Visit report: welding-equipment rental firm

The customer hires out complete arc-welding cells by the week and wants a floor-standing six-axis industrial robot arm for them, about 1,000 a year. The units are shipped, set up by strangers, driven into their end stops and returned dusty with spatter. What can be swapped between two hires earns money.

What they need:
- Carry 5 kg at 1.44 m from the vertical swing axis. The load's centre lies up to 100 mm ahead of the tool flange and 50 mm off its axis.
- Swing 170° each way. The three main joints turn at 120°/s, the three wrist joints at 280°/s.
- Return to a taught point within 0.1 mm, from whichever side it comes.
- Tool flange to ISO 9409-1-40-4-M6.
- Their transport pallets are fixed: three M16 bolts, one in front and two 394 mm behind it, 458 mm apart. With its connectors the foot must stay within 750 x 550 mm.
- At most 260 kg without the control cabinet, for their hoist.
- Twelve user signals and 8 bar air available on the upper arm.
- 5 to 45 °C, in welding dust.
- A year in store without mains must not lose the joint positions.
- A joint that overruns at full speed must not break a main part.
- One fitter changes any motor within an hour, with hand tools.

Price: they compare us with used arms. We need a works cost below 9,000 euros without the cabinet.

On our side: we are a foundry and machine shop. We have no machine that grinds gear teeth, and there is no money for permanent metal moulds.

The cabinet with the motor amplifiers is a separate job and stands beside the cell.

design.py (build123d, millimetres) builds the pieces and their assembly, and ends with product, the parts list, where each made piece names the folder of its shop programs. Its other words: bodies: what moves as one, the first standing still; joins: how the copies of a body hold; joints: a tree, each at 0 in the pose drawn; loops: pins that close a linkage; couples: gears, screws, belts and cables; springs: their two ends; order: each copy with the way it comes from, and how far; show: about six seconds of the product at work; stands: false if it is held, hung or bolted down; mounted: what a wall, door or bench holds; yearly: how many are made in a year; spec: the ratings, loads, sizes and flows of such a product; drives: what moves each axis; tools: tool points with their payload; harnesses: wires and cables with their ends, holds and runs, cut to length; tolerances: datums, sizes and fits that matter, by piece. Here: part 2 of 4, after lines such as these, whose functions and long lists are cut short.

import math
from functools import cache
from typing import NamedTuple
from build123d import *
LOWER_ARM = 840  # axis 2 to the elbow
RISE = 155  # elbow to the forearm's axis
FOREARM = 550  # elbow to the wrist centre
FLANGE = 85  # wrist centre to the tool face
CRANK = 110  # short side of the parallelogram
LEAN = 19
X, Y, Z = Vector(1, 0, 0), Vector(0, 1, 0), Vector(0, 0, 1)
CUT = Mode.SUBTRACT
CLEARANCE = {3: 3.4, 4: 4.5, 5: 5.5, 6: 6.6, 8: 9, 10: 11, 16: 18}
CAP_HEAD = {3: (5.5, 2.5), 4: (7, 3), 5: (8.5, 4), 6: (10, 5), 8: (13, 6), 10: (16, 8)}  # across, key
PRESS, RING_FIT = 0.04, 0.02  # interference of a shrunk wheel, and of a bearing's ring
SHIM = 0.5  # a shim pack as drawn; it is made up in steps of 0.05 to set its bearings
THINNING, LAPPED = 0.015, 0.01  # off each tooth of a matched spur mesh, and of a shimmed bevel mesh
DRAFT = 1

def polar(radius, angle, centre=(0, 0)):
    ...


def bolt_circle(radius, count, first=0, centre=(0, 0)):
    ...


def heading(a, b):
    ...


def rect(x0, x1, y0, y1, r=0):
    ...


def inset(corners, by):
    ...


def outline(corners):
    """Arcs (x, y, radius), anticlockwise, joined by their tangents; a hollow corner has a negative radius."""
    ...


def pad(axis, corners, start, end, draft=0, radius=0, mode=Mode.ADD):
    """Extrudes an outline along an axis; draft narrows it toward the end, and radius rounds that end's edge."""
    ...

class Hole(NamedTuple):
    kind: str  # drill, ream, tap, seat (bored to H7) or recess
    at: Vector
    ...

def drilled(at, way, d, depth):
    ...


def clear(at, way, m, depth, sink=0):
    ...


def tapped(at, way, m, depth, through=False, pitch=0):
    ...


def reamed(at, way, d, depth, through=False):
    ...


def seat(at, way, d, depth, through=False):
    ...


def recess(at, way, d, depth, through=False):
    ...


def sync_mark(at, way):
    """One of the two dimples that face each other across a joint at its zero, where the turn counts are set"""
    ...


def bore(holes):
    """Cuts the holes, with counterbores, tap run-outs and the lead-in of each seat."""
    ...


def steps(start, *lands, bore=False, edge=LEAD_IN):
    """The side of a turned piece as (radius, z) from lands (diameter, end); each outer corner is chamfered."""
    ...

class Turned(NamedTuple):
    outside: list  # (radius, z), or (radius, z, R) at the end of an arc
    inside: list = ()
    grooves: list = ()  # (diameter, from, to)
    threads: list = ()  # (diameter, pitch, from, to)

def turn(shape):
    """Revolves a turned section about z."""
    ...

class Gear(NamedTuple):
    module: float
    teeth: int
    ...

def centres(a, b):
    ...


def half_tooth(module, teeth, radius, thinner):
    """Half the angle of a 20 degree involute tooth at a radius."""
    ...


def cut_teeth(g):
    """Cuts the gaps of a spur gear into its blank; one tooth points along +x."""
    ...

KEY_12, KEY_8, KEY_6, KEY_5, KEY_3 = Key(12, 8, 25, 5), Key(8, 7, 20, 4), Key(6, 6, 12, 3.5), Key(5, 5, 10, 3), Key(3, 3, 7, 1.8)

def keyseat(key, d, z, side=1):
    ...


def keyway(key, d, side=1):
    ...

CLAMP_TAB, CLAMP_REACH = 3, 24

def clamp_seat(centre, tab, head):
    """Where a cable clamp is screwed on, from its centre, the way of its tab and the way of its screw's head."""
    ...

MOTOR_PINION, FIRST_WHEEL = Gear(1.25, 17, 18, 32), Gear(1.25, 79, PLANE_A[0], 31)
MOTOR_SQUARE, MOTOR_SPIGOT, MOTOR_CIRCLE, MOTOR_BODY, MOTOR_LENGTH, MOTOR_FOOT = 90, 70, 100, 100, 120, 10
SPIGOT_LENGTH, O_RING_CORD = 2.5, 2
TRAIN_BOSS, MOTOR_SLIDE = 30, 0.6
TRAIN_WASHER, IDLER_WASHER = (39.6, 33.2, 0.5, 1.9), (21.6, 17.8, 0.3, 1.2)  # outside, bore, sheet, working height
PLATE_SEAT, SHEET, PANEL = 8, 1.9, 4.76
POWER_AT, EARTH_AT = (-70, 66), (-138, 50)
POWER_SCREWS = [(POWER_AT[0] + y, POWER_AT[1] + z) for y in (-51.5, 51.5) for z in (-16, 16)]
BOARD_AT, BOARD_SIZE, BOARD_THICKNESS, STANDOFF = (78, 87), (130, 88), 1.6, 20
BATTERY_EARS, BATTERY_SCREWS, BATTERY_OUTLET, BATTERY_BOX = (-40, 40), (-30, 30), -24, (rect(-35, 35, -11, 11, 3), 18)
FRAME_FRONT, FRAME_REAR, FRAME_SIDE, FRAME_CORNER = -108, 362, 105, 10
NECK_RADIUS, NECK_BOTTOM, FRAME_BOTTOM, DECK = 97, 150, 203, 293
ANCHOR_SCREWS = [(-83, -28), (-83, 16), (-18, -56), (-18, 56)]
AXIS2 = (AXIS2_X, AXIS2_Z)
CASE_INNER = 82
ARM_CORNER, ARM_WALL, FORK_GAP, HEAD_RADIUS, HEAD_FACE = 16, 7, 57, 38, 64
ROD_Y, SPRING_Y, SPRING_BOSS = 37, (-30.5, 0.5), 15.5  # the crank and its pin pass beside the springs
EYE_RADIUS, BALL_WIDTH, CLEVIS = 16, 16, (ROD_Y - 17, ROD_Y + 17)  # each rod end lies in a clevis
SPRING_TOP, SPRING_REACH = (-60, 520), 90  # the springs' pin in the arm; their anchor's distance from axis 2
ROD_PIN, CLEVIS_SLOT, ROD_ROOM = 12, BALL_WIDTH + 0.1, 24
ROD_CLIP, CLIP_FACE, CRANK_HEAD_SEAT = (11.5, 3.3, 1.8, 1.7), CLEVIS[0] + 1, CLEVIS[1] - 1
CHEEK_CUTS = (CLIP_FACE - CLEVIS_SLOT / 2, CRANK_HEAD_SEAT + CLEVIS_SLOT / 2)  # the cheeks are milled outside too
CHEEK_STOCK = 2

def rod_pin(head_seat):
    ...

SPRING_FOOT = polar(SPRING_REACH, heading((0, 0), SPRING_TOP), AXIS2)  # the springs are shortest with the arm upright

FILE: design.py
# Each spring has 11.7 N/mm and pulls 140 N with the arm upright and 920 N at 70 degrees, where the pair takes 165 of 325 N m.
# Its end coils taper to small hooks, which then see 660 MPa in bending, and the coils 425 in shear
SPRING_D, SPRING_WIRE, SPRING_COILS, SPRING_PIN, SPRING_PRELOAD = 29, 5.6, 67, 12, 18
HOOK_D, HOOK_LENGTH = 18, 25  # to the middle of the wire; the mouth is 12 wide
YOKE_Y, YOKE_SEAT, YOKE_BOSS, YOKE_STEM, YOKE_EYE, YOKE_BUSH = sum(SPRING_Y) / 2, -15, -39, 16, 20, (14, 12.02, 12)
BLADE_Y = 2
BLADE = (BLADE_Y - 7, BLADE_Y + 7)
ANCHOR_CLAMPS = [((0, BLADE_Y - CLAMP_REACH, 520), Y.rotate(Axis.X, 12), X), ((66, BLADE_Y - CLAMP_REACH, 586), Y, Z)]  # the first points down at the post
FRAME_EARTH = ((78, BLADE_Y, 560), X)
ANCHOR_HOLES = [*[tapped((*p, DECK), Z, 8, 16, True) for p in ANCHOR_SCREWS], reamed((SPRING_FOOT[0], YOKE_Y, SPRING_FOOT[1] + YOKE_SEAT), -Z, YOKE_STEM, YOKE_SEAT - YOKE_BOSS, True)]
ANCHOR_JIG_HOLES = [*[tapped(clamp_seat(*c), -c[2], 5, 11) for c in ANCHOR_CLAMPS], tapped(FRAME_EARTH[0], -X, 5, 11)]


@cache
def anchor_casting():
    # The front wall stands 3 clear of the cases' cast faces, and its horns end under the sweep of the arm's heel
    half = [(CASE_INNER - 3, DECK, 0), (CASE_INNER - 3, 408, 0), (CASE_INNER - 9, 408, 0), (43, 365, -10)]
    (x, z), (trunk, branch), tip = SPRING_FOOT, (clamp_seat(*c) for c in ANCHOR_CLAMPS), FRAME_EARTH[0][0]
    with BuildPart() as anchor:
        pad("X", half + [(-y, z, r) for y, z, r in half[::-1]], FRAME_FRONT, FRAME_FRONT + 10)  # the frame's front wall
        pad("Z", rect(FRAME_FRONT + 1, -5, -69, 69, 10), DECK, DECK + 16, 2)
        pad("Z", [(0, 0, 43)], DECK, DECK + 16, mode=CUT)
        pad("Y", [(-100, DECK + 12, 0), (-31, DECK + 17, 5), (-26, 550, 0), (x - 8, 570, -9), (x - 17, z + YOKE_BOSS + 3, 0), (x, z + YOKE_BOSS + 3, 0), (x, z + YOKE_SEAT - 3, 0),
                  (-62, z + YOKE_SEAT - 19, 16), (-60, 550, 30)], *BLADE)
        pad("Z", [(x, YOKE_Y, 15)], z + YOKE_BOSS, z + YOKE_SEAT)
        pad("Z", [(x, YOKE_Y, 14), (x - 4, BLADE_Y, 6), (x - 24, BLADE_Y, 6)], z + YOKE_BOSS + 3, z + YOKE_SEAT - 3)  # web from the boss to the blade
        pad("X", [(trunk.Y, trunk.Z, 6)], -30, trunk.X)
        pad("Y", [(-30, 531, 0), (tip, 551, 0), (tip, branch.Z, 0), (tip - 24, branch.Z, 0), (tip - 36, 561, 0), (-30, 548, 0)], *BLADE)  # carries the motors' cables
    return anchor.part


def make_spring_anchor():
    with BuildPart() as anchor:
        add(anchor_casting())
        bore(ANCHOR_HOLES + ANCHOR_JIG_HOLES)
    return anchor.part


SPRING_HEAD = polar(math.hypot(*SPRING_TOP), heading((0, 0), SPRING_TOP) - LEAN, AXIS2)
PIN_PRESS = 0.03
HOOK_GROOVES = [(10, y - 3, y + 3) for y in SPRING_Y]
HOOK_REACH = (HOOK_GROOVES[0][0] + SPRING_WIRE) / 2  # to the middle of the wire
SPRING_LENGTH = round(math.dist(SPRING_FOOT, SPRING_HEAD) + 2 * HOOK_REACH, 2)
LOWER_PIN, UPPER_PIN = (Turned(steps(SPRING_Y[0] - over, (SPRING_PIN + fit, SPRING_Y[1] + over), edge=1), grooves=HOOK_GROOVES) for over, fit in ((6.5, -RING_FIT), (29, PIN_PRESS)))
UPPER_PIN_HOLES = [tapped((0, 0, UPPER_PIN.outside[-1][1]), -Z, 6, 10)]  # to pull it by
# The springs are hooked on slack; the nut on the yoke's long tail then draws it down to its seat.
YOKE = Turned([*steps(-78, (12, YOKE_BOSS + 4), (YOKE_STEM - 0.03, YOKE_SEAT), (YOKE_EYE, 1), edge=1)[:-4], (YOKE_EYE / 2, YOKE_SEAT), (YOKE_EYE / 2, 1), (1, YOKE_EYE / 2, YOKE_EYE / 2 - 1)],
              grooves=[(9.6, YOKE_BOSS + 1, YOKE_BOSS + 4)], threads=[(12, 1.75, -78, YOKE_BOSS + 1)])
YOKE_HOLES = [reamed((0, YOKE_EYE / 2, 0), -Y, YOKE_BUSH[0], YOKE_EYE, True)]


@cache
def make_balancing_spring():  # its coils are drawn as their envelope, and its length ends in the middle of each hook's wire
    ends = (HOOK_LENGTH, SPRING_LENGTH - HOOK_LENGTH)
    taper, coil, bend = 2 * SPRING_WIRE, (SPRING_D - SPRING_WIRE) / 2, HOOK_D / 2
    middle = [(bend, ends[0]), (coil, ends[0] + taper), (coil, ends[1] - taper), (bend, ends[1])]
    with BuildPart() as hook:
        with BuildSketch(Plane.XY.offset(bend)) as wire, Locations((bend, 0)):
            Circle(SPRING_WIRE / 2 - 0.02)
        extrude(amount=HOOK_LENGTH - bend)
        revolve(wire.sketch, Axis((0, 0, bend), Y), 200)
    with BuildPart() as spring:
        turn(Turned(*[[(r + side * SPRING_WIRE / 2, z) for r, z in middle] for side in (1, -1)]))
        add([hook.part, Pos(0, 0, SPRING_LENGTH) * Rot(0, 180, 0) * hook.part])
        pad("Z", [(0, 0, SPRING_D)], 0, SPRING_LENGTH, mode=Mode.INTERSECT)
    return spring.part


def make_spring_yoke():
    with BuildPart() as yoke:
        turn(YOKE)
        bore(YOKE_HOLES)
    return yoke.part


def make_lower_spring_pin():
    with BuildPart() as pin:
        turn(LOWER_PIN)
    return pin.part


def make_upper_spring_pin():
    with BuildPart() as pin:
        turn(UPPER_PIN)
        bore(UPPER_PIN_HOLES)
    return pin.part


# ---------------------------------------------------------------- upper arm: x along the forearm's axis, from above the elbow
ELBOW = polar(LOWER_ARM, 90 - LEAN, AXIS2)
LUG_INNER, LUG_OUTER, ELBOW_CUP = 66, 94, 74
ELBOW_BEARING = (25, 47, 15)  # 32005
ELBOW_NUT = ELBOW_CUP + ELBOW_BEARING[2]
ELBOW_PRESS = 25 + PRESS
ELBOW_SHAFT = Turned(steps(-97, (20, -ELBOW_NUT + 1), (25, -HEAD_FACE + 2), (ELBOW_PRESS, HEAD_FACE - 2), (25, ELBOW_NUT - 1), (20, 97)),
                     grooves=[(18.4, -90, -88), (18.4, 88, 90)], threads=[(20, 1, -97, -90), (20, 1, 97, 90)])
LONG_CAP = Turned([(23, -6), (23.52, -5.5), (23.52, 0), (38.5, 0), (39, 0.5), (39, 51), (36, 54, 3)], steps(-6, (40, 46), (0, 54), bore=True))
SHORT_CAP = Turned([(23, -6), (23.52, -5.5), (23.52, 0), (38.5, 0), (39, 0.5), (39, 3), (36, 6, 3)], steps(-6, (40, 4), (0, 6), bore=True))

NOSE, RING_FRONT, RING_SPLIT, RING_REAR, BELT_WALL, BELT_SEAT, TAIL = -98, -15, 58, 70, 160, 170, 204
RING = [(0, 0, 94), (-60, 0, 58)]
ROLL_FLOOR, ROLL_MOTOR_SEAT, REAR_SHOULDER = 28, 7, 9
ROLL_ROOM = inset(RING, 14)
RING_SCREWS = [polar(87, a) for a in (30, 90, -30, -90)] + [polar(51, a, RING[1]) for a in (165, -150)]
RING_DOWELS = [polar(87, a) for a in (60, -115)]
FRONT_BEARING, REAR_BEARING, IDLER_BEARING, SHAFT_BEARING = (60, 85, 13), (50, 72, 12), (8, 22, 7), (25, 37, 7)
# The intermediate shaft's blind end lies behind the large wheel, where no anvil reaches: its hardened journal slides into a needle cup,
# and the wave washer behind the ball bearing at its other end keeps it on a thrust washer
IDLER_NEEDLES, IDLER_THRUST, THRUST_SEAT = (12, 8.03, 8), (16, 8.1, 1), ROLL_FLOOR - 0.5  # outside, bore, length
NEEDLE_SEAT = IDLER_NEEDLES[0] - 0.03  # R6, for an HK0808 in light metal
ROLL_WHEEL, ROLL_PINION = Gear(0.8, 126, 30, 40), Gear(0.8, 17, 29.5, 41)
IDLER_WHEEL, ROLL_MOTOR_PINION = Gear(0.6, 102, 50, 57), Gear(0.6, 18, 42.5, 50)
ROLL_RANGE, ROLL_STOP_RADIUS, ROLL_STOP_ANGLE, ROLL_SLOT = 150, 43, -24, (8, 5)  # a pin in the wheel runs in a slot of the housing
SMALL_SQUARE, SMALL_SPIGOT, SMALL_CIRCLE, SMALL_BODY, SMALL_LENGTH, SMALL_FOOT = 60, 40, 70, 78, 96, 7
ROLL_MOTOR = (-80, 0)
ROLL_A, ROLL_B = centres(ROLL_WHEEL, ROLL_PINION), centres(IDLER_WHEEL, ROLL_MOTOR_PINION)
IDLER_AT = polar(ROLL_A, 180 - math.degrees(math.acos((ROLL_A ** 2 + ROLL_MOTOR[0] ** 2 - ROLL_B ** 2) / (-2 * ROLL_A * ROLL_MOTOR[0]))))
ROLL_SLOT_ARC = [polar(ROLL_STOP_RADIUS, ROLL_STOP_ANGLE + s * (ROLL_RANGE + 1)) for s in (-1, 0, 1)]
TAIL_SLOT = [(ROD_Y, z - RISE, CLEVIS_SLOT / 2) for z in (-24, EYE_RADIUS)]
TAIL_HEAD_SEAT = LUG_OUTER - 4
TAIL_FILLET = 8  # blends the overhung clevis into the tail, and clears the lower arm through the buffer's stroke
TAIL_PIN = rod_pin(TAIL_HEAD_SEAT)
ELBOW_CLAMP, ELBOW_EARTH = ((-20, 112, -76), X, Y), ((-52, LUG_OUTER, -104), Y)
LEAD_CLAMP = ((-98, 0, -90), X, -Z)  # for the cables of motor 4
HOUSING_HOLES = [
    *[seat((x, 0, 0), way, d - RING_FIT, width) for x, way, (_, d, width) in ((NOSE, X, FRONT_BEARING), (ROLL_FLOOR, -X, REAR_BEARING))],
    recess((ROLL_FLOOR, *IDLER_AT), -X, IDLER_THRUST[0] + 0.5, ROLL_FLOOR - THRUST_SEAT), seat((THRUST_SEAT, *IDLER_AT), -X, NEEDLE_SEAT, IDLER_NEEDLES[2]),
    seat((ROLL_FLOOR, *ROLL_MOTOR), -X, SMALL_SPIGOT + MOTOR_SLIDE, ROLL_FLOOR - ROLL_MOTOR_SEAT, True),
    *[tapped((RING_SPLIT, *p), -X, 5, 11) for p in RING_SCREWS], *[reamed((RING_SPLIT, *p), -X, 6, 9) for p in RING_DOWELS],
    *[h for s in (1, -1) for h in (seat((0, s * LUG_OUTER, -RISE), Y * -s, ELBOW_BEARING[1] - RING_FIT, LUG_OUTER - ELBOW_CUP), seat((0, s * ELBOW_CUP, -RISE), Y * -s, 40, ELBOW_CUP - LUG_INNER, True))],
    recess((CRANK, LUG_OUTER, -RISE), -Y, 18, LUG_OUTER - TAIL_HEAD_SEAT), reamed((CRANK, TAIL_HEAD_SEAT, -RISE), -Y, ROD_PIN, TAIL_HEAD_SEAT - CLEVIS[0], True),
    *[tapped(p, -Y, 5, 11) for p in (clamp_seat(*ELBOW_CLAMP), ELBOW_EARTH[0])]]
HOUSING_JIG_HOLES = [*[tapped((ROLL_MOTOR_SEAT, *p), X, 4, 9.3) for p in bolt_circle(SMALL_CIRCLE / 2, 4, 45, ROLL_MOTOR)],
                     sync_mark((0, LUG_INNER + 5, -RISE - 44), Z), sync_mark((NOSE + 5, 67.5, 0), -Y), tapped(clamp_seat(*LEAD_CLAMP), Z, 5, 11),
                     tapped((CRANK + EYE_RADIUS, 60, -RISE), -X, 4, EYE_RADIUS - ROD_PIN / 2 + 0.5, True)]


@cache
def elbow_housing_casting():
    lug = [(0, -RISE, 44), (14, -52, 22), (-66, -52, 21), (-52, -112, 20)]
    clevis = [(CRANK, z - RISE, EYE_RADIUS) for z in (0, 20)]
    tail = [lug[0], *clevis, (60, -90, -20), *lug[1:]]
    with BuildPart() as blend:
        pad("Y", inset(clevis, -2 * TAIL_FILLET), LUG_INNER, LUG_INNER + 2)
        pad("Y", clevis, LUG_INNER + 1, LUG_INNER - TAIL_FILLET - 1)
        fillet(blend.edges(Select.NEW), TAIL_FILLET)
        pad("Y", tail, 0, LUG_OUTER, mode=Mode.INTERSECT)
    with BuildPart() as room:
        pad("X", [(0, 0, 58)], 0, -78, radius=6)
        pad("X", [(0, 0, 82)], 15, RING_FRONT + 9, radius=6)
        pad("Y", rect(-52, 15, -61, -30, 6), -56, 58)
        pad("X", rect(-40, 100, -100, 100), NOSE, 15, mode=Mode.INTERSECT)
        pad("X", [(0, 0, 46)], ROLL_FLOOR, ROLL_FLOOR - REAR_BEARING[2] - REAR_SHOULDER, 3, 2, CUT)  # backs the rear bearing
    with BuildPart() as housing:
        pad("X", RING, RING_SPLIT, RING_FRONT, DRAFT, 14)
        pad("X", [(0, 0, 69)], RING_FRONT + 2, NOSE, DRAFT)
        pad("Y", lug, -LUG_INNER, -LUG_OUTER, radius=4)
        pad("Y", tail, LUG_INNER, LUG_OUTER, radius=4)  # its tail takes the tie rod
        pad("Y", rect(-87, 30, -70, -34, 10), -LUG_INNER - 8, LUG_INNER + 8)
        pad("Y", clevis, LUG_OUTER - 8, CLIP_FACE - CHEEK_STOCK, radius=2)
        add(blend.part)
        boss = clamp_seat(*ELBOW_CLAMP)
        pad("Y", [(boss.X, boss.Z, 10)], LUG_OUTER - 5, boss.Y, 3)
        boss = clamp_seat(*LEAD_CLAMP)
        pad("Z", [(boss.X, boss.Y, 8)], -66, boss.Z, 3)
        pad("X", rect(-140, -48.5, -33, 33, 4), NOSE - 1, ROLL_MOTOR_SEAT, mode=CUT)  # bed of motor 4
        pad("Y", rect(NOSE - 10, -52, -66, -20, 8), -48.5, -140, mode=CUT)
        pad("Y", [(-70, -53, 10)], 100, -40, mode=CUT)  # the bridge is cored out
        pad("X", ROLL_ROOM, RING_SPLIT, ROLL_FLOOR, DRAFT, 2, CUT)
        pad("X", [(*IDLER_AT, IDLER_WHEEL.tip / 2 + 2.5)], RING_SPLIT, ROLL_FLOOR + 12, DRAFT, 2, CUT)
        add(room.part, mode=CUT)
        pad("X", [(0, 0, 38)], NOSE, -70, mode=CUT)
        pad("X", [(0, 0, 32)], 0, ROLL_FLOOR, mode=CUT)
    return housing.part


def make_elbow_housing():
    with BuildPart() as housing:
        add(elbow_housing_casting())
        pad("X", TAIL_SLOT, CRANK - EYE_RADIUS - 1, CRANK + EYE_RADIUS + 1, mode=CUT)
        pad("X", [(CHEEK_CUTS[0], z, r) for _, z, r in TAIL_SLOT], CRANK - EYE_RADIUS - 1, CRANK + EYE_RADIUS + 1, mode=CUT)
        bore(HOUSING_HOLES + HOUSING_JIG_HOLES)
        with BuildSketch(Plane.YZ.offset(ROLL_FLOOR)):
            SlotArc(Edge.make_three_point_arc(*ROLL_SLOT_ARC), ROLL_SLOT[0])
        extrude(amount=-ROLL_SLOT[1], mode=CUT)
    return housing.part


def make_tail_pin():
    with BuildPart() as pin:
        turn(TAIL_PIN)
    return pin.part


BELT_PITCH, BELT_TEETH, BELT_WIDTH, LARGE_PULLEY = 3, 140, 9, 80  # HTD 3M
SMALL_PULLEY = {5: 20, 6: 24}  # the motor of axis 6 also has to follow axis 5
BELT_CENTRES, BELT_ANGLE = {5: 131.9, 6: 129.2}, 13.5  # the angle is three teeth of the large pulley
BELT_X = {5: 176.5, 6: 188.5}
WRIST_MOTOR = {5: polar(BELT_CENTRES[5], -BELT_ANGLE), 6: polar(BELT_CENTRES[6], BELT_ANGLE)}
BELT_CASE = [(-72, -72, 18), (-40, -72, 18), (2, -88, -20), (148, -48, 20), (148, 48, 20), (-72, 64, 18)]
BELT_SCREWS = [(-80, -78), (-80, 72), (70, 64), (70, -60), (160, 0)]
USER_OUT, AIR_OUT = (112, 84), (146, 82)
MOTOR_PAD, MOTOR_PAD_OUTLINE = BELT_WALL - 2, rect(94, 160, -62, 62, 7)  # the milled seat of motors 5 and 6
SHAFT_SEAT, KEEPER_SCREWS = BELT_SEAT - 3.5, bolt_circle(23, 2, 90)  # two washers keep the bearing that locates the drive shafts
BELT_CASE_HOLES = [
    seat((RING_SPLIT, *IDLER_AT), X, IDLER_BEARING[1], IDLER_BEARING[2] + IDLER_WASHER[3]), *[clear((RING_SPLIT, *p), X, 5, RING_REAR - RING_SPLIT) for p in RING_SCREWS],
    *[reamed((RING_SPLIT, *p), X, 6, RING_REAR - RING_SPLIT, True) for p in RING_DOWELS],
    recess((BELT_SEAT, 0, 0), -X, 59, BELT_SEAT - SHAFT_SEAT), seat((SHAFT_SEAT, 0, 0), -X, *SHAFT_BEARING[1:]), recess((SHAFT_SEAT - SHAFT_BEARING[2], 0, 0), -X, 33, 5, True),
    *[tapped((SHAFT_SEAT, *p), -X, 4, SHAFT_BEARING[2] + 5, True) for p in KEEPER_SCREWS],
    *[recess((BELT_SEAT, *p), -X, SMALL_SPIGOT + 2, BELT_SEAT - MOTOR_PAD, True) for p in WRIST_MOTOR.values()],  # the motors slide to tension the belts
    *[tapped((BELT_SEAT, *q), -X, 4, BELT_SEAT - MOTOR_PAD, True) for p in WRIST_MOTOR.values() for q in bolt_circle(SMALL_CIRCLE / 2, 4, 45, p)],
    *[tapped((BELT_SEAT, *p), -X, 4, BELT_SEAT - BELT_WALL, True) for p in BELT_SCREWS],
    drilled((BELT_SEAT, *USER_OUT), -X, 16.5, BELT_SEAT - BELT_WALL), drilled((BELT_SEAT, *AIR_OUT), -X, 16.5, BELT_SEAT - BELT_WALL)]


@cache
def belt_case_casting():
    with BuildPart() as case:
        pad("X", RING, RING_SPLIT, RING_REAR, radius=2)
        pad("X", [(0, 0, 44)], RING_REAR, BELT_WALL)
        pad("X", BELT_CASE, BELT_WALL, BELT_SEAT)
        fillet([e for e in case.edges().filter_by(GeomType.CIRCLE) if abs(e.radius - 44) < 0.01], 8)
        pad("X", rect(96, 162, 50, 98, 12), BELT_WALL, BELT_SEAT)  # ear for the user's sockets
        pad("X", MOTOR_PAD_OUTLINE, MOTOR_PAD, BELT_WALL)
        pad("X", [(0, 0, 37)], RING_SPLIT, SHAFT_SEAT - SHAFT_BEARING[2] - 5, DRAFT, 5, CUT)
    return case.part


def make_belt_case():
    with BuildPart() as case:
        add(belt_case_casting())
        bore(BELT_CASE_HOLES)
    return case.part


BELT_COVER_HOLES = [clear((TAIL, *p), -X, 4, TAIL - BELT_SEAT, 7) for p in BELT_SCREWS]


@cache
def belt_cover_casting():
    with BuildPart() as room:
        pad("X", inset(BELT_CASE, 4), BELT_SEAT, TAIL - 4, DRAFT, 3)
        for p in BELT_SCREWS:
            pad("X", [(*p, 8)], TAIL, BELT_SEAT, DRAFT, mode=CUT)
    with BuildPart() as cover:
        pad("X", BELT_CASE, BELT_SEAT, TAIL, DRAFT, 3)
        add(room.part, mode=CUT)
    return cover.part


def make_belt_cover():
    with BuildPart() as cover:
        add(belt_cover_casting())
        bore(BELT_COVER_HOLES)
    return cover.part


def make_elbow_shaft():
    with BuildPart() as shaft:
        turn(ELBOW_SHAFT)
    return shaft.part


def make_long_elbow_cap():
    with BuildPart() as cap:
        turn(LONG_CAP)
    return cap.part


def make_short_elbow_cap():
    with BuildPart() as cap:
        turn(SHORT_CAP)
    return cap.part


WRIST_REAR, WRIST_PLATE = 156, 8
TUBE_D, TUBE_BORE, TUBE_FRONT, TUBE_REAR = 96, 90, WRIST_REAR + WRIST_PLATE - FOREARM, -156
SPINDLE_JOURNALS = (60 + RING_FIT, 50, 45 + PRESS)  # ground after welding, with the wrist plate's seat and face
SPINDLE = Turned([(44.4, TUBE_REAR - 10), (44.9, TUBE_REAR - 9.5), (44.9, TUBE_REAR), (TUBE_D / 2, TUBE_REAR), (65, -120, 47), (65, NOSE - 3), (64, NOSE - 2), (33, NOSE - 2), (33, NOSE),
                  (30 + RING_FIT / 2, NOSE), *steps(NOSE, (SPINDLE_JOURNALS[0], NOSE + 15), (56, ROLL_FLOOR - REAR_BEARING[2] - SHIM), (SPINDLE_JOURNALS[1], ROLL_FLOOR - 0.5),
                                                    (SPINDLE_JOURNALS[2], 39), (40, 49.5))[2:]],
                 steps(TUBE_REAR - 10, (80, -112), (32, 49.5), bore=True), [(59.4, NOSE, NOSE + 2), (49.4, 15.5, 17.5), (44.4, 27.5, 29.5), (37.7, 39, 42)], [(40, 1.5, 49.5, 42)])
SPINDLE_KEY, SPINDLE_MARK = (KEY_5, 45, 33.3), sync_mark((65, 0, NOSE - 7), -X)
ROLL_BLANK = Turned(steps(ROLL_FLOOR, (56, ROLL_WHEEL.start), (ROLL_WHEEL.tip, ROLL_WHEEL.end), edge=0.3), steps(ROLL_FLOOR, (45, ROLL_WHEEL.end), bore=True))
ROLL_HOLES = [drilled((*ROLL_SLOT_ARC[1], ROLL_WHEEL.end), -Z, 6, ROLL_WHEEL.end - ROLL_WHEEL.start)]
IDLER_SHAFT = Turned(steps(THRUST_SEAT - 7.5, (8, THRUST_SEAT + IDLER_THRUST[2]), (11, ROLL_PINION.start), (ROLL_PINION.tip, ROLL_PINION.end), (10.02, RING_SPLIT), (8, RING_SPLIT + 7), edge=0.3))
IDLER_KEY = (KEY_3, 10, 51)
IDLER_BLANK = Turned(steps(ROLL_PINION.end, (18, IDLER_WHEEL.start), (IDLER_WHEEL.tip, IDLER_WHEEL.end), edge=0.3), steps(ROLL_PINION.end, (10, IDLER_WHEEL.end), bore=True, edge=0.3))


def make_forearm_spindle():
    with BuildPart() as spindle:
        turn(SPINDLE)
        keyseat(*SPINDLE_KEY)
        bore([SPINDLE_MARK])
    return spindle.part


def make_forearm_tube():
    with BuildPart() as tube:
        pad("Z", [(0, 0, TUBE_D / 2)], TUBE_FRONT, TUBE_REAR)
        pad("Z", [(0, 0, TUBE_BORE / 2)], TUBE_FRONT, TUBE_REAR, mode=CUT)
    return tube.part


def make_axis_4_gear_wheel():
    with BuildPart() as wheel:
        turn(ROLL_BLANK)
        cut_teeth(ROLL_WHEEL)
        keyway(*SPINDLE_KEY[:2])
        bore(ROLL_HOLES)
    return wheel.part


def make_intermediate_pinion_shaft():
    with BuildPart() as shaft:
        turn(IDLER_SHAFT)
        cut_teeth(ROLL_PINION)
        keyseat(*IDLER_KEY)
    return shaft.part


def make_intermediate_gear_wheel():
    with BuildPart() as wheel:
        turn(IDLER_BLANK)
        cut_teeth(IDLER_WHEEL)
        keyway(*IDLER_KEY[:2])
    return wheel.part


# ---------------------------------------------------------------- wrist, about its centre
WRIST_RADIUS, CHEEK, WRIST_SIDE, WRIST_STEP, WRIST_DOME = 59, 45, 50, 90, 58
WRIST_SECTION = rect(-WRIST_SIDE, WRIST_SIDE, -WRIST_RADIUS, WRIST_RADIUS, 22)
WRIST_SCREWS = [(y, z) for y in (-35, 35) for z in (-46, 46)]
WRIST_DOWELS = [(33, -25), (33, 25)]  # on one side, so that the wrist goes on one way up
SIDE_SHAFT = 27
DRUM_RADIUS, DRUM_HALF, SLOT_HALF, SLEEVE_SEAT = 32, 31.5, 20.5, 24
DRUM_THROW, DRUM_BODY = 4.5, (27.25, 19)  # radius and half width; the body lies off centre, so that it passes the seals' bores
TRUNNION_SEAL, TRUNNION_BEARING = (45, 55, 4), (45, 58, 7)
BEND_RANGE = 115
TILT_BEARING, CROSS_BEARING, SIDE_BEARING, TAIL_BEARING = (15, 28, 7), (15, 35, 11), (10, 26, 8), (10, 19, 5)
TILT_BEARING_AT, SPUR_FLOOR = 43, 124
SIDE_GEAR, INNER_GEAR, OUTER_GEAR = Gear(1, 32, 131, 138), Gear(1, 22, 130.5, 138.5), Gear(1, 22, 139.5, 147.5)
SIDE_END = 154
SIDE_BLANK = Turned([(7.3, SPUR_FLOOR), (8.5, SPUR_FLOOR + 1.2), *steps(SPUR_FLOOR, (17, SIDE_GEAR.start), (SIDE_GEAR.tip, SIDE_GEAR.end), (17, SIDE_END), edge=0.3)[2:-2], (8.5, SIDE_END - 1.2), (7.3, SIDE_END)],
                    steps(SPUR_FLOOR, (9.98, SIDE_END), bore=True, edge=0.3))
INNER_BLANK = Turned(steps(INNER_GEAR.start, (INNER_GEAR.tip, INNER_GEAR.end), edge=0.3), steps(INNER_GEAR.start, (9.98, INNER_GEAR.end), bore=True, edge=0.3))
OUTER_BLANK = Turned(steps(OUTER_GEAR.start, (OUTER_GEAR.tip, OUTER_GEAR.end), (19 + PRESS, WRIST_REAR + 20), edge=0.3), steps(OUTER_GEAR.start, (14 - RING_FIT, 151), (11, WRIST_REAR + 20), bore=True, edge=0.3))
SHAFT_FRONT, SHAFT_REAR = WRIST_REAR - FOREARM, 182
SHAFT_RELIEF = (19.5, SHAFT_FRONT + SHAFT_BEARING[2])  # the drive gear's shank grips behind the journal, and doesn't swell its bearing
OUTER_SHAFT = Turned(steps(SHAFT_FRONT, (25, SHAFT_FRONT + SHAFT_BEARING[2]), (27, SHAFT_SEAT - SHAFT_BEARING[2]), (25, SHAFT_REAR), edge=0.3),
                     steps(SHAFT_FRONT, SHAFT_RELIEF, (19, SHAFT_FRONT + 20), (17, SHAFT_REAR - TAIL_BEARING[2]), (TAIL_BEARING[1] - RING_FIT / 2, SHAFT_REAR), bore=True, edge=0.3))
OUTER_KEY = (KEY_3, 25, 174)
CLIP_AT = 194
INNER_SHAFT = Turned(steps(INNER_GEAR.start - FOREARM, (10, 198), edge=0.3), grooves=[(9.6, CLIP_AT - 0.25, CLIP_AT + 1.05)])
INNER_KEYS = [(KEY_3, 10, 135 - FOREARM), (KEY_3, 10, BELT_X[6])]
SPUR_ROOM = [(-SIDE_SHAFT, 0, 19), (SIDE_SHAFT, 0, 19)]
RETAINER_SCREWS = [(0, -5), (0, 5)]
RETAINER_OUTLINE = rect(-16, 16, -9.5, 9.5, 3)
RETAINER_HOLES = [(*p, CLEARANCE[4]) for p in RETAINER_SCREWS]
WRIST_COVER_SCREWS = bolt_circle(53.5, 6, 30)
FORK_HOLES = [
    *[seat((0, s * CHEEK, 0), Y * -s, 96, CHEEK - DRUM_HALF) for s in (1, -1)],
    seat((0, -DRUM_HALF, 0), Y, TRUNNION_BEARING[1] - RING_FIT, TRUNNION_BEARING[2]),
    *[seat((0, s * y, 0), Y * -s, TRUNNION_SEAL[1], y - SLOT_HALF, True) for s, y in ((1, DRUM_HALF), (-1, DRUM_HALF - TRUNNION_BEARING[2]))],
    *[tapped((x, s * CHEEK, z), Y * -s, 3, 7) for s in (1, -1) for x, z in WRIST_COVER_SCREWS],
    *[h for y in (-SIDE_SHAFT, SIDE_SHAFT) for h in (seat((SPUR_FLOOR, y, 0), -X, *SIDE_BEARING[1:]), reamed((SPUR_FLOOR - SIDE_BEARING[2], y, 0), -X, 20.97, 80.5))],
    *[tapped((SPUR_FLOOR, *p), -X, 4, 8) for p in RETAINER_SCREWS], *[tapped((WRIST_REAR, *p), -X, 5, 14) for p in WRIST_SCREWS],
    *[reamed((WRIST_REAR, *p), -X, 6, 10) for p in WRIST_DOWELS]]
GREASE_WAYS = [Z.rotate(Axis.Y, a) for a in (-15, -165)]
GREASE_HOLES = [*[tapped(way * WRIST_RADIUS + Y * y, -way, 8, 11.5, True, 1) for way, y in zip(GREASE_WAYS, (-37.5, 37.5))], tapped((100, -WRIST_SIDE, 0), Y, 8, 11, True, 1)]
FORK_MARK = sync_mark((0, SLOT_HALF + 4, -WRIST_RADIUS), Z)


@cache
def wrist_fork_casting():
    with BuildPart() as sweep_room:
        pad("Y", [(0, 0, DRUM_RADIUS + 2)], -SLOT_HALF, SLOT_HALF)
        pad("Y", rect(DRUM_RADIUS - 1, 40, -40, 40), -SLOT_HALF, SLOT_HALF, mode=CUT)
    with BuildPart() as fork:
        pad("Y", [(0, 0, WRIST_RADIUS), (WRIST_STEP + 8, -WRIST_RADIUS, 0), (WRIST_STEP + 8, WRIST_RADIUS, 0)], -CHEEK, CHEEK)
        add(Solid.make_loft([Pos(x, 0, 0) * (Plane.YZ * outline(rect(-CHEEK - grow, CHEEK + grow, -WRIST_RADIUS - grow, WRIST_RADIUS + grow, r)))
                             for x, grow, r in ((-70, 1, 2), (10, 1, 2), (WRIST_STEP + 8, 1, 22))], ruled=True), mode=Mode.INTERSECT)
        pad("X", WRIST_SECTION, WRIST_REAR, WRIST_STEP, radius=4)
        ends = [polar(100, 180 + s * (BEND_RANGE + 1)) for s in (1, -1)]
        pad("Y", [(0, 0, 0), (*ends[1], 0), (-100, 100, 0), (-100, -100, 0), (*ends[0], 0)], -SLOT_HALF, SLOT_HALF, mode=CUT)
        for end in ends:
            pad("Y", [(0, 0, SLOT_HALF), (*end, SLOT_HALF)], -SLOT_HALF, SLOT_HALF, mode=CUT)
        add(sweep_room.part, mode=CUT)
        pad("Y", [(0, 0, 24)], -DRUM_HALF - 4, DRUM_HALF + 4, mode=CUT)
        pad("X", SPUR_ROOM, WRIST_REAR, SPUR_FLOOR, mode=CUT)
        for s in (1, -1):
            pad("X", rect(-27, 27, *sorted((s * 25, s * 53)), 8), WRIST_REAR, 60, DRAFT, 4, CUT)
        pad("X", rect(-39, 39, -48, 48, 12), 110, 71, radius=4, mode=CUT)
        pad("Y", [(75, -48, 0), (75, 48, 0), (56, 43, 5), (45, 20, 5), (45, -20, 5), (56, -43, 5)], -11, 11, mode=CUT)
    return fork.part


def make_wrist_fork():
    with BuildPart() as fork:
        add(wrist_fork_casting())
        bore([*FORK_HOLES, *GREASE_HOLES, FORK_MARK])
    return fork.part


WRIST_PLATE_BLANK = Turned(steps(WRIST_REAR, (138, WRIST_REAR + WRIST_PLATE), (TUBE_BORE - 0.2, WRIST_REAR + 16)),
                           steps(WRIST_REAR, (SHAFT_BEARING[1] - RING_FIT / 2, WRIST_REAR + 12), (82, WRIST_REAR + 16), bore=True))
WRIST_PLATE_HOLES = [*[clear((*p, WRIST_REAR), Z, 5, WRIST_PLATE) for p in WRIST_SCREWS], *[reamed((*p, WRIST_REAR), Z, 6, 6.5) for p in WRIST_DOWELS]]


def make_wrist_plate():
    with BuildPart() as plate:
        turn(WRIST_PLATE_BLANK)
        pad("Z", WRIST_SECTION, WRIST_REAR, WRIST_REAR + 20, mode=Mode.INTERSECT)
        bore(WRIST_PLATE_HOLES)
    return plate.part

WRIST_COVER = Turned([(47.5, TILT_BEARING_AT), (47.98, TILT_BEARING_AT + 0.5), (47.98, CHEEK), (WRIST_RADIUS - 0.5, CHEEK), (WRIST_RADIUS - 0.5, CHEEK + 2), (52, 53.5, 9), (15, WRIST_DOME, 160)],
                     steps(TILT_BEARING_AT, (TILT_BEARING[1], TILT_BEARING_AT + TILT_BEARING[2] + SHIM), (23, TILT_BEARING_AT + TILT_BEARING[2] + SHIM + 1), (0, WRIST_DOME), bore=True))
WRIST_COVER_SEAT = CHEEK + 3
WRIST_COVER_HOLES = [clear((*p, WRIST_DOME), -Z, 3, WRIST_DOME - CHEEK, WRIST_DOME - WRIST_COVER_SEAT) for p in WRIST_COVER_SCREWS]


def make_wrist_cover():
    with BuildPart() as cover:
        turn(WRIST_COVER)
        bore(WRIST_COVER_HOLES)
    return cover.part


MITRE_BACK, MITRE_FRONT, CROSS_COLLAR = 19, 10.5, 20.5
DRUM = Turned(steps(-DRUM_HALF, (TRUNNION_SEAL[0], -DRUM_BODY[1]), (2 * DRUM_RADIUS + 1, DRUM_BODY[1]), (TRUNNION_SEAL[0], DRUM_HALF), (15, TILT_BEARING_AT + TILT_BEARING[2])),
              steps(-DRUM_HALF, (CROSS_BEARING[1] - RING_FIT / 2, -CROSS_COLLAR), (33, 18), (0, TILT_BEARING_AT + TILT_BEARING[2]), bore=True))
SLEEVE_THREAD = (35, 1.5)  # its core of 33.5 passes the mitre gear, 32.1 over the tips
WHEEL_SCREWS, WHEEL_DOWEL, WHEEL_WEB = bolt_circle(16, 6, 30), (16, 0), 6
DRUM_HOLES = [recess((-DRUM_RADIUS, 0, 0), X, 56, DRUM_RADIUS - SLEEVE_SEAT), tapped((-SLEEVE_SEAT, 0, 0), X, SLEEVE_THREAD[0], 11, pitch=SLEEVE_THREAD[1]),
              *[tapped((*p, DRUM_HALF), -Z, 4, 8) for p in WHEEL_SCREWS], reamed((*WHEEL_DOWEL, DRUM_HALF), -Z, 4, 6)]
DRUM_MARK = sync_mark((0, 27, DRUM_BODY[1] - 4), -Y)  # faces the fork's mark for axis 5, and the flange's pin hole for axis 6
BEVEL_KEY = (KEY_5, 15, 37.5)
MITRE_BORE, MITRE_SQUARE, MITRE_CORNERS = 10, 10.02, 12.5  # each mitre gear is pressed on a ground square
CROSS_END = TILT_BEARING_AT + TILT_BEARING[2]
CROSS_SHAFT = Turned(steps(MITRE_FRONT + 0.3, (MITRE_CORNERS, MITRE_BACK), (19, CROSS_COLLAR), (15.01, CROSS_END), edge=0.3))
KEEPER_HOLE = tapped((0, 0, MITRE_FRONT + 0.3), Z, 4, 9)
CROSS_HOLES = [KEEPER_HOLE, tapped((0, 0, CROSS_END), -Z, 6, 9)]  # a stud in the outer one draws the bevel wheel and the outer bearing on
NOSE_BEARING_AT, NOSE_END, FLANGE_SHOULDER = 60, 76, MITRE_BACK + 0.3
SLEEVE_SHOULDER = SLEEVE_SEAT + SHIM  # the shim sets the mitre gears' mesh
SLEEVE = Turned(steps(17, (SLEEVE_THREAD[0], SLEEVE_SHOULDER), (38, NOSE_END), edge=0.3),
                steps(17, (TILT_BEARING[1] - RING_FIT / 2, MITRE_BACK + TILT_BEARING[2]), (24, NOSE_BEARING_AT), (TILT_BEARING[1] - RING_FIT / 2, 67.5), (30, NOSE_END), bore=True),
                [(32.7, SLEEVE_SHOULDER - 2, SLEEVE_SHOULDER)], [(*SLEEVE_THREAD, 17, SLEEVE_SHOULDER - 2)])
# Ground to the distance of the sleeve's shoulders, it takes the clamping force between the inner rings.
FLANGE_SPACER = Turned(steps(MITRE_BACK + TILT_BEARING[2], (18.5, NOSE_BEARING_AT), edge=0.3), steps(MITRE_BACK + TILT_BEARING[2], (15.1, NOSE_BEARING_AT), bore=True, edge=0.3))
SLEEVE_HOLES = [Hole("drill", Vector(19, 0, 55), -X, 4, 4)]  # for a pin spanner
# ISO 9409-1-40-4-M6
TOOL_FLANGE = Turned(steps(MITRE_FRONT + 0.3, (MITRE_CORNERS, FLANGE_SHOULDER), (15, NOSE_BEARING_AT + TILT_BEARING[2]), (17, FLANGE - 7), (50, FLANGE), edge=0.3),
                     steps(MITRE_FRONT + 0.3, (0, FLANGE - 4), (25, FLANGE), bore=True))
TOOL_HOLES = [*[tapped((*p, FLANGE), -Z, 6, 7, True) for p in bolt_circle(20, 4, 45)], reamed((0, 20, FLANGE), -Z, 6, 7, True), KEEPER_HOLE]


def make_tilting_housing():
    with BuildPart() as drum:
        turn(DRUM)
        pad("Z", [(-DRUM_THROW, 0, DRUM_BODY[0])], -WRIST_DOME, WRIST_DOME, mode=Mode.INTERSECT)
        bore([*DRUM_HOLES, DRUM_MARK])
    return drum.part


def mitre_square(shoulder):
    with BuildSketch(Plane.XY.offset(MITRE_FRONT)) as flats:
        Circle(MITRE_CORNERS)
        Rectangle(MITRE_SQUARE, MITRE_SQUARE, mode=CUT)
    extrude(flats.sketch, shoulder - MITRE_FRONT, mode=CUT)


def make_cross_shaft():
    with BuildPart() as shaft:
        turn(CROSS_SHAFT)
        keyseat(*BEVEL_KEY)
        mitre_square(MITRE_BACK)
        bore(CROSS_HOLES)
    return shaft.part


def make_bearing_sleeve():
    with BuildPart() as sleeve:
        turn(SLEEVE)
        bore(SLEEVE_HOLES)
    return sleeve.part


def make_flange_spacer():
    with BuildPart() as spacer:
        turn(FLANGE_SPACER)
    return spacer.part


def make_tool_flange():
    with BuildPart() as flange:
        turn(TOOL_FLANGE)
        bore(TOOL_HOLES)
        mitre_square(FLANGE_SHOULDER)
    return flange.part


def make_side_gear():
    with BuildPart() as gear:
        turn(SIDE_BLANK)
        cut_teeth(SIDE_GEAR)
        keyway(KEY_3, 10)
    return gear.part


def make_axis_6_drive_gear():
    with BuildPart() as gear:
        turn(INNER_BLANK)
        cut_teeth(INNER_GEAR)
        keyway(KEY_3, 10)
    return gear.part


def make_axis_5_drive_gear():
    with BuildPart() as gear:
        turn(OUTER_BLANK)
        cut_teeth(OUTER_GEAR)
    return gear.part


def make_outer_drive_shaft():
    with BuildPart() as shaft:
        turn(OUTER_SHAFT)
        keyseat(*OUTER_KEY)
    return shaft.part


def make_inner_drive_shaft():
    with BuildPart() as shaft:
        turn(INNER_SHAFT)
        for key in INNER_KEYS:
            keyseat(*key)
    return shaft.part


def make_bearing_retainer():
    with BuildPart() as plate:
        pad("Z", RETAINER_OUTLINE, 0, SHEET)
        bore([drilled((x, y, 0), Z, d, SHEET) for x, y, d in RETAINER_HOLES])
    return plate.part


# ---------------------------------------------------------------- bought parts, to catalogue sizes; motors, pulley bores and bevel gears are made to order
def tube(d, hole, start, end, edge=0):
    turn(Turned(steps(start, (d, end), edge=edge), steps(start, (hole, end), edge=0) if hole else ()))


def hexagon(flats, start, end, mode=Mode.ADD):
    pad("Z", [(*p, 0) for p in bolt_circle(flats / math.sqrt(3), 6)], start, end, mode=mode)


@cache
def make_cap_screw(m, length):
    with BuildPart() as screw:
        turn(Turned(steps(-length, (m, 0), (CAP_HEAD[m][0], m), edge=0.05 * m)))
        hexagon(CAP_HEAD[m][1], 0.45 * m, m, CUT)
    return screw.part


@cache
def make_washer_screw(m, length):
    with BuildPart() as screw:
        tube(m + 5, 0, 0, 0.2 * m)
        add(Pos(0, 0, 0.2 * m) * make_cap_screw(m, length))
    return screw.part


@cache
def make_button_screw(m, length):
    with BuildPart() as screw:
        turn(Turned([(0.38 * m, -length), (m / 2, 0.12 * m - length), (m / 2, 0), (0.95 * m, 0), (0.95 * m, 0.08 * m), (0.38 * m, 0.55 * m, m)]))
        hexagon({3: 2, 4: 2.5, 5: 3}[m], 0.22 * m, m, CUT)
    return screw.part


@cache
def make_grub_screw(m, length):
    with BuildPart() as screw:
        tube(m, 0, -length, 0, 0.08 * m)
        hexagon(m / 2, -0.45 * length, 0, CUT)
    return screw.part


@cache
def make_ring(d, hole, length, edge=0):
    with BuildPart() as ring:
        tube(d, hole, 0, length, edge)
    return ring.part


@cache
def make_diamond_pin(d, length):
    """The second dowel of a pair: its head is relieved toward the first, along x."""
    with BuildPart() as pin:
        tube(d, 0, length / 2, length, d / 10)
        pad("Z", [(0.4 * d, 0, 0), (0, 0.75 * d, 0), (-0.4 * d, 0, 0), (0, -0.75 * d, 0)], length / 2, length, mode=Mode.INTERSECT)
        tube(d + RING_FIT, 0, 0, length / 2, d / 10)
    return pin.part


@cache
def make_hexagon_nut(m, flats, height):
    with BuildPart() as nut:
        tube(flats * 1.15, m, 0, height, flats * 0.07)
        hexagon(flats, 0, height, Mode.INTERSECT)
    return nut.part


def make_locking_nut():
    with BuildPart() as nut:
        add(make_hexagon_nut(12, 18, 10.8))
        turn(Turned([(8.45, 10.8), (7.2, 14.4)], [(6, 10.8), (6, 14.4)]))
    return nut.part


@cache
def make_wave_washer(outside, hole, sheet, height):
    wave = (height - sheet) / 2
    rims = [Edge.make_spline([(*polar(d / 2, a), wave + polar(wave, 3 * a)[0]) for a in range(0, 360, 10)], periodic=True) for d in (hole, outside)]
    with BuildPart() as washer:
        extrude(Face.make_surface_from_curves(*rims), amount=sheet, dir=Z)
    return washer.part


@cache
def make_lock_nut(m, d, height):
    with BuildPart() as nut:
        tube(d, m, 0, height, 1)
        with PolarLocations(d / 2, 4, 45):
            Box(5, 5, 3 * height, mode=CUT)
    return nut.part


@cache
def make_key(key):
    with BuildPart() as part:
        with BuildSketch():
            SlotOverall(key.length, key.width)
        extrude(amount=key.height)
        chamfer(part.faces().filter_by(Plane.XY).edges(), min(0.3, 0.06 * key.width))
    return part.part


def make_circlip():
    with BuildPart() as clip:
        pad("Z", [(0.4, 0, 6.3)], 0, 1)
        pad("Z", rect(-8, -4, -3.6, 3.6, 1.5), 0, 1)
        pad("Z", rect(-9, 0, -0.6, 0.6), 0, 1, mode=CUT)
        bore([drilled((x, y, 0), Z, d, 1) for x, y, d in ((0, 0, 9.6), (-6.4, -2.1, 1.5), (-6.4, 2.1, 1.5))])
    return clip.part


@cache
def make_pin_circlip():
    groove, lug, back, hole = ROD_CLIP
    with BuildPart() as clip:
        pad("Z", rect(-groove, -3.5, -5, 5, 0.3), 0, 1)
        pad("Z", [(0, 0, groove / 2 + lug)], 0, 1, mode=Mode.INTERSECT)
        pad("Z", [(0.2 * back, 0, groove / 2 + 0.8 * back)], 0, 1)
        pad("Z", rect(-groove, 0, -lug / 2, lug / 2), 0, 1, mode=CUT)
        bore([drilled((x, y, 0), Z, d, 1) for x, y, d in ((0, 0, groove), (-6.5, -3.4, hole), (-6.5, 3.4, hole))])
    return clip.part


def ball_row(size, play):
    """The side of a ball bearing's ring that faces the other; the balls are drawn as one band on the inner ring"""
    d, outer, width = size
    r, high, half = d / 2 + 0.16 * (outer - d) + play, 0.06 * (outer - d), 0.2 * width + play
    return [(r, 0), (r, width / 2 - half), (r + high, width / 2 - half), (r + high, width / 2 + half), (r, width / 2 + half), (r, width)]


@cache
def make_inner_ring(size):
    with BuildPart() as ring:
        turn(Turned(ball_row(size, 0), steps(0, (size[0], size[2]), edge=0)))
    return ring.part


@cache
def make_outer_ring(size):
    with BuildPart() as ring:
        turn(Turned(steps(0, size[1:], edge=0.3), ball_row(size, 0.05)))
    return ring.part


def raceway(size, z):
    return 0.15 * size[0] + 0.32 * size[1] + 0.2 * (z - size[2] / 2)


@cache
def make_taper_cup(size):
    width = 0.78 * size[2]
    with BuildPart() as cup:
        turn(Turned(steps(0, (size[1], width)), [(raceway(size, z) + 0.03, z) for z in (0, width)]))
    return cup.part


@cache
def make_taper_cone(size):  # with its rollers as one band
    d, _, width = size
    with BuildPart() as cone:
        turn(Turned([(d / 2 + 3, 0), (raceway(size, 2), 2), (raceway(size, width - 3), width - 3), (d / 2 + 5, width)], steps(0, (d, width), bore=True)))
    return cone.part


@cache
def make_shaft_seal(d, outer, width):
    room = (outer - d) / 2
    case = [(d / 2 + a * room, b * width) for a, b in [(0.93, 0), (1, 0.1), (1, 0.9), (0.93, 1), (0.72, 1), (0.72, 0.28)]]
    lip = [(d / 2 + a * width, b * width) for a, b in [(0.3, 0.28), (0.36, 0.88), (0.23, 0.95), (0, 0.72), (0.2, 0.28), (0.22, 0)]]
    with BuildPart() as seal:
        with BuildSketch(Plane.XZ):
            Polygon(*case, *lip, align=None)
        revolve(axis=Axis.Z)
    return seal.part


@cache
def make_motor_o_ring():
    with BuildPart() as ring:
        Torus((MOTOR_SPIGOT - O_RING_CORD) / 2, O_RING_CORD / 2)
    return ring.part


MAIN_ROTOR = [(12, -108), (26, -102), (17, -90), (62, -84), (17, -70), (48, -16), (17, 3)]  # resolver, brake disc, magnets
SMALL_ROTOR = [(6, -88), (16, -82), (8, -70), (42, -66), (8, -54), (30, -12), (8, 3)]
ROLL_ROTOR = [*SMALL_ROTOR[:-1], (15, ROLL_MOTOR_PINION.start - 2.5)]  # a stout shaft in a 6202 carries the overhung pinion
MAIN_SOCKETS, ROLL_SOCKETS, SMALL_SOCKETS, SOCKET_HEIGHT = [(31, -12), (31, 12)], [(22, 0), (0, -22)], [(19.5, -11.5), (19.5, 11.5)], 2  # sealed M12 sockets: power, resolver


def motor_case(square, spigot, circle, body, length, foot, screw, rotor, sockets):
    pad("Z", rect(-square / 2, square / 2, -square / 2, square / 2, square / 9), -foot, 0)
    turn(Turned(steps(-length, (0.44 * square, -body), (square - 2, -foot), (spigot - 0.02, SPIGOT_LENGTH))))
    for p in sockets:
        pad("Z", [(*p, 6)], -body, -body - SOCKET_HEIGHT)
    with BuildPart(mode=Mode.PRIVATE) as room:
        turn(Turned(steps(3.7 - length, *[(d + (0.8 if k % 2 else 0.04), z + (0.3 if k % 2 else -0.3)) for k, (d, z) in enumerate(rotor)], edge=0)))
    add(room.part, mode=CUT)
    bore([clear((*p, 0), -Z, screw, foot) for p in bolt_circle(circle / 2, 4, 45)])


@cache
def make_main_motor_stator():
    with BuildPart() as case:
        motor_case(MOTOR_SQUARE, MOTOR_SPIGOT, MOTOR_CIRCLE, MOTOR_BODY, MOTOR_LENGTH, MOTOR_FOOT, 6, MAIN_ROTOR, MAIN_SOCKETS)
    return case.part


@cache
def make_main_motor_rotor():
    with BuildPart() as rotor:
        turn(Turned(steps(4 - MOTOR_LENGTH, *MAIN_ROTOR, (19, MOTOR_PINION.start), (MOTOR_PINION.tip, MOTOR_PINION.end), edge=0)))
        cut_teeth(MOTOR_PINION)
    return rotor.part


def make_wrist_motor_stator(rotor, sockets):
    with BuildPart() as case:
        motor_case(SMALL_SQUARE, SMALL_SPIGOT, SMALL_CIRCLE, SMALL_BODY, SMALL_LENGTH, SMALL_FOOT, 5, rotor, sockets)
    return case.part


def make_roll_motor_rotor():
    with BuildPart() as rotor:
        turn(Turned(steps(4 - SMALL_LENGTH, *ROLL_ROTOR, (9, ROLL_MOTOR_PINION.start), (ROLL_MOTOR_PINION.tip, ROLL_MOTOR_PINION.end), edge=0)))
        cut_teeth(ROLL_MOTOR_PINION)
    return rotor.part


@cache
def make_wrist_motor_rotor():
    with BuildPart() as rotor:
        turn(Turned(steps(4 - SMALL_LENGTH, *SMALL_ROTOR[:-1], (8, 38.5), edge=0)))
        pad("Z", rect(3.5, 5, -4, 4), 14, 39, mode=CUT)  # flat for the set screw
    return rotor.part


BELT_LAND, BELT_BACK = 0.38, 0.8
BELT_TOOTH = [(-1.1, 0), (-0.45, 1.1), (0.45, 1.1), (1.1, 0)]


def pulley_radius(teeth):
    return teeth * BELT_PITCH / (2 * math.pi)


def pulley_rim(teeth, half):
    r = pulley_radius(teeth)
    pad("Z", [(*polar(r - BELT_LAND - 1.1 * deep, 360 * k / teeth + math.degrees(1.08 * u / r)), 0) for k in range(teeth) for u, deep in BELT_TOOTH], -half, half)


def make_large_pulley(hole, hub, shoulder):
    with BuildPart() as pulley:
        pulley_rim(LARGE_PULLEY, 5.5)
        tube(hub, 0, shoulder, -5.5)
        pad("Z", [(0, 0, hole / 2)], shoulder, 8, mode=CUT)
        keyway(KEY_3, hole)
    return pulley.part


SET_SCREW_AT = 12.5


@cache
def make_motor_pulley(axis):
    teeth = SMALL_PULLEY[axis]
    with BuildPart() as pulley:
        pulley_rim(teeth, 5)
        tube(teeth + 3, 0, -6, -5)
        turn(Turned(steps(5, (teeth + 3, 6), (17, 19), edge=0)))
        bore([drilled((0, 0, -6), Z, 8, 25), tapped((9, 0, SET_SCREW_AT), -X, 4, 9, True)])
    return pulley.part


@cache
def make_toothed_belt(axis):
    large, small, apart = pulley_radius(LARGE_PULLEY), pulley_radius(SMALL_PULLEY[axis]), BELT_CENTRES[axis]
    slope = math.asin((large - small) / apart)
    wrap, run = small * (math.pi / 2 - slope), apart * math.cos(slope)
    half = wrap + run + large * (math.pi / 2 + slope)

    def point(s, deep):
        straight = min(max(abs(s) - wrap, 0), run)
        angle = min(abs(s), wrap) / small + max(abs(s) - wrap - run, 0) / large
        x, y = polar(small + (large - small) * straight / run - BELT_LAND - deep, math.degrees(angle), (apart * (1 - straight / run), 0))
        return (x, y if s > 0 else -y, 0)

    with BuildPart() as belt:
        pad("Z", [(0, 0, large + BELT_BACK), (apart, 0, small + BELT_BACK)], -BELT_WIDTH / 2, BELT_WIDTH / 2)
        pad("Z", [point(2 * half * k / BELT_TEETH - half + u, deep) for k in range(BELT_TEETH) for u, deep in BELT_TOOTH], -BELT_WIDTH, BELT_WIDTH, mode=CUT)
    return belt.part


class Bevel(NamedTuple):  # about z, with its apex at the origin
    module: float
    teeth: int
    mate: int
    shift: float
    inner: float  # size of the teeth's inner end, as a share of the outer

    @property
    def cone(self):
        return math.atan(self.teeth / self.mate)

    def point(self, height, share=1):
        return (share * self.module * (self.teeth / 2 + height * math.cos(self.cone)), share * self.module * (self.mate / 2 - height * math.sin(self.cone)))

    def rim(self, under):
        return [self.point(self.shift - under, self.inner), self.point(self.shift + 1, self.inner), self.point(self.shift + 1), self.point(self.shift - under)]


BEVEL_PINION, BEVEL_WHEEL, MITRE = Bevel(1.25, 12, 72, 0.35, 0.77), Bevel(1.25, 72, 12, -0.35, 0.77), Bevel(1.5, 20, 20, 0, 0.68)
SIDE_TURN = 180 / SIDE_GEAR.teeth
SIDE_KEY = (KEY_3, 10, (SPUR_FLOOR + SIDE_END) / 2)


def cut_bevel_teeth(b, first):
    virtual = b.teeth / math.cos(b.cone)
    radii = [b.module * (virtual / 2 + b.shift + h) for h in (-1.25, -0.6, 0, 0.55, 1.1)]
    flank = [polar(r, 180 / virtual - half_tooth(b.module, virtual, r, LAPPED - 0.728 * b.module * b.shift)) for r in radii]
    section = [(*b.point(x / b.module - virtual / 2), y) for x, y in [*flank, (radii[-1] + 0.3, 0), *[(x, -y) for x, y in flank[::-1]]]]
    gap = Solid.make_loft([Wire.make_polygon([Vector(r, y, z) * k for r, z, y in section]) for k in (0.95 * b.inner, 1.02)], ruled=True)
    add([Rot(0, 0, first + 360 * (k + 0.5) / b.teeth) * gap for k in range(b.teeth)], clean=False, mode=CUT)


@cache
def make_bevel_pinion():
    with BuildPart() as pinion:
        rim = BEVEL_PINION.rim(1.5)
        turn(Turned([*rim, *steps(52, (15, SPUR_FLOOR - SIDE_BEARING[2]), (10, SIDE_END))]))
        cut_bevel_teeth(BEVEL_PINION, -SIDE_TURN)
        keyseat(*SIDE_KEY)
    return pinion.part


WHEEL_BACK = TILT_BEARING_AT - SIDE_SHAFT


@cache
def bevel_wheel_blank():
    with BuildPart() as wheel:
        turn(Turned([(14, 8.5), *BEVEL_WHEEL.rim(3), (21, WHEEL_BACK - 1.5), (11, WHEEL_BACK - 1.5), (9.5, WHEEL_BACK)]))
        cut_bevel_teeth(BEVEL_WHEEL, 180 / BEVEL_WHEEL.teeth)
    return wheel.part


def make_flanged_bevel_wheel():  # its bore centres it, and a diamond pin in an H7 hole only clocks it
    start, back = DRUM_HALF - SIDE_SHAFT, WHEEL_BACK - 1.5
    with BuildPart() as wheel:
        add(bevel_wheel_blank())
        tube(44, 0, start, 10)
        bore([drilled((0, 0, start), Z, 15.01, WHEEL_BACK - start), drilled((*WHEEL_DOWEL, start), Z, 4, back - start),
              *[clear((*p, back), -Z, 4, back - start, back - start - WHEEL_WEB) for p in WHEEL_SCREWS]])
    return wheel.part


def make_bevel_wheel():
    start = CROSS_COLLAR + CROSS_BEARING[2] + SHIM - SIDE_SHAFT
    with BuildPart() as wheel:
        add(bevel_wheel_blank())
        turn(Turned([(10.5, start), (15, 10)]))
        bore([drilled((0, 0, start), Z, 14.98, WHEEL_BACK - start)])  # ground H6, and tight on the cross shaft
        keyway(*BEVEL_KEY[:2])
    return wheel.part


@cache
def make_mitre_gear():
    with BuildPart() as gear:
        turn(Turned([(7, MITRE_FRONT), *MITRE.rim(1.5), (11, MITRE_BACK - 1), (9.5, MITRE_BACK)]))
        pad("Z", rect(-MITRE_BORE / 2, MITRE_BORE / 2, -MITRE_BORE / 2, MITRE_BORE / 2, 1.2), MITRE_FRONT, MITRE_BACK, mode=CUT)
        cut_bevel_teeth(MITRE, 90 / MITRE.teeth)
    return gear.part


@cache
def make_rod_end_eye():
    with BuildPart() as eye:
        pad("Y", [(0, 0, 16)], -6, 6)
        tube(12, 0, -54, -13, 1)
        Sphere(11.14, mode=CUT)
    return eye.part


@cache
def make_rod_end_ball():
    with BuildPart() as ball:
        Sphere(11.11, rotation=(90, 0, 0))
        Box(30, BALL_WIDTH, 30, mode=Mode.INTERSECT)
        pad("Y", [(0, 0, 6)], -9, 9, mode=CUT)
    return ball.part


@cache
def make_panel_fitting(d, height, *hollow):
    with BuildPart() as fitting:
        turn(Turned(steps(-16, (16, 0), (20, 4), (d, height), edge=0.3), steps(-16, *hollow, edge=0)))
    return fitting.part


def make_power_socket():
    with BuildPart() as socket:
        pad("Z", rect(-57, 57, -22, 22, 4), 0, 4)
        pad("Z", rect(-46, 46, -21, 21, 4), 4, 27)
        pad("Z", rect(-42, 42, -17, 17, 3), 12, 27, mode=CUT)
        pad("Z", rect(-42, 42, -17, 17, 3), 0, -12)
        bore([clear((y - POWER_AT[0], z - POWER_AT[1], 0), Z, 4, 4) for y, z in POWER_SCREWS])
    return socket.part


CELL = (14.3, 50.3)  # AA


def make_battery_holder():
    box, height = BATTERY_BOX
    with BuildPart() as holder:
        pad("Z", rect(-45, 45, -6, 6, 4), 0, 2)
        pad("Z", box, 0, height)
        pad("Z", [(BATTERY_OUTLET, 0, 4)], 0, -PANEL - 1)  # takes the leads through the plate
        pad("Z", rect(-CELL[1] / 2, CELL[1] / 2, -7.5, 7.5), 3, height, mode=CUT)
        bore([*[clear((x, 0, 0), Z, 3, 2) for x in BATTERY_EARS], *[tapped((x, 0, height), -Z, 3, 5) for x in BATTERY_SCREWS]])
    return holder.part


def make_battery_lid():
    with BuildPart() as lid:
        pad("Z", BATTERY_BOX[0], 0, 2)
        bore([clear((x, 0, 0), Z, 3, 2) for x in BATTERY_SCREWS])
    return lid.part


def make_cell():
    with BuildPart() as cell:
        turn(Turned(steps(0, (CELL[0], CELL[1] - 1.2), (5.1, CELL[1]), edge=0.3)))
    return cell.part


@cache
def make_standoff():
    with BuildPart() as standoff:
        hexagon(5.5, 0, STANDOFF)
        tube(3, 0, -4.5, 0)
        bore([tapped((0, 0, STANDOFF), -Z, 3, 7)])
    return standoff.part


# ---------------------------------------------------------------- where everything stands
def along(at, way, turn_by=0):
    """A place with its z along way."""
    return Location(Plane(Vector(at), Y if abs(way.X) > 0.9 else X - way * way.X, way)) * Rot(0, 0, turn_by)


def spot(p, z=0, turn_by=0):
    return Pos(*p, z) * Rot(0, 0, turn_by)


def key_in(key, d, z):
    return Location(Plane((d / 2 - key.sunk, 0, z), Z, X)) * make_key(key)


def clamp_at(centre, tab, head):
    return Location(Plane(centre, tab, head))


O, OVER = (0, 0), Rot(180, 0, 0)


class Train(NamedTuple):
    third: Location
    second: Location
    rotor: Location
    motor: Location
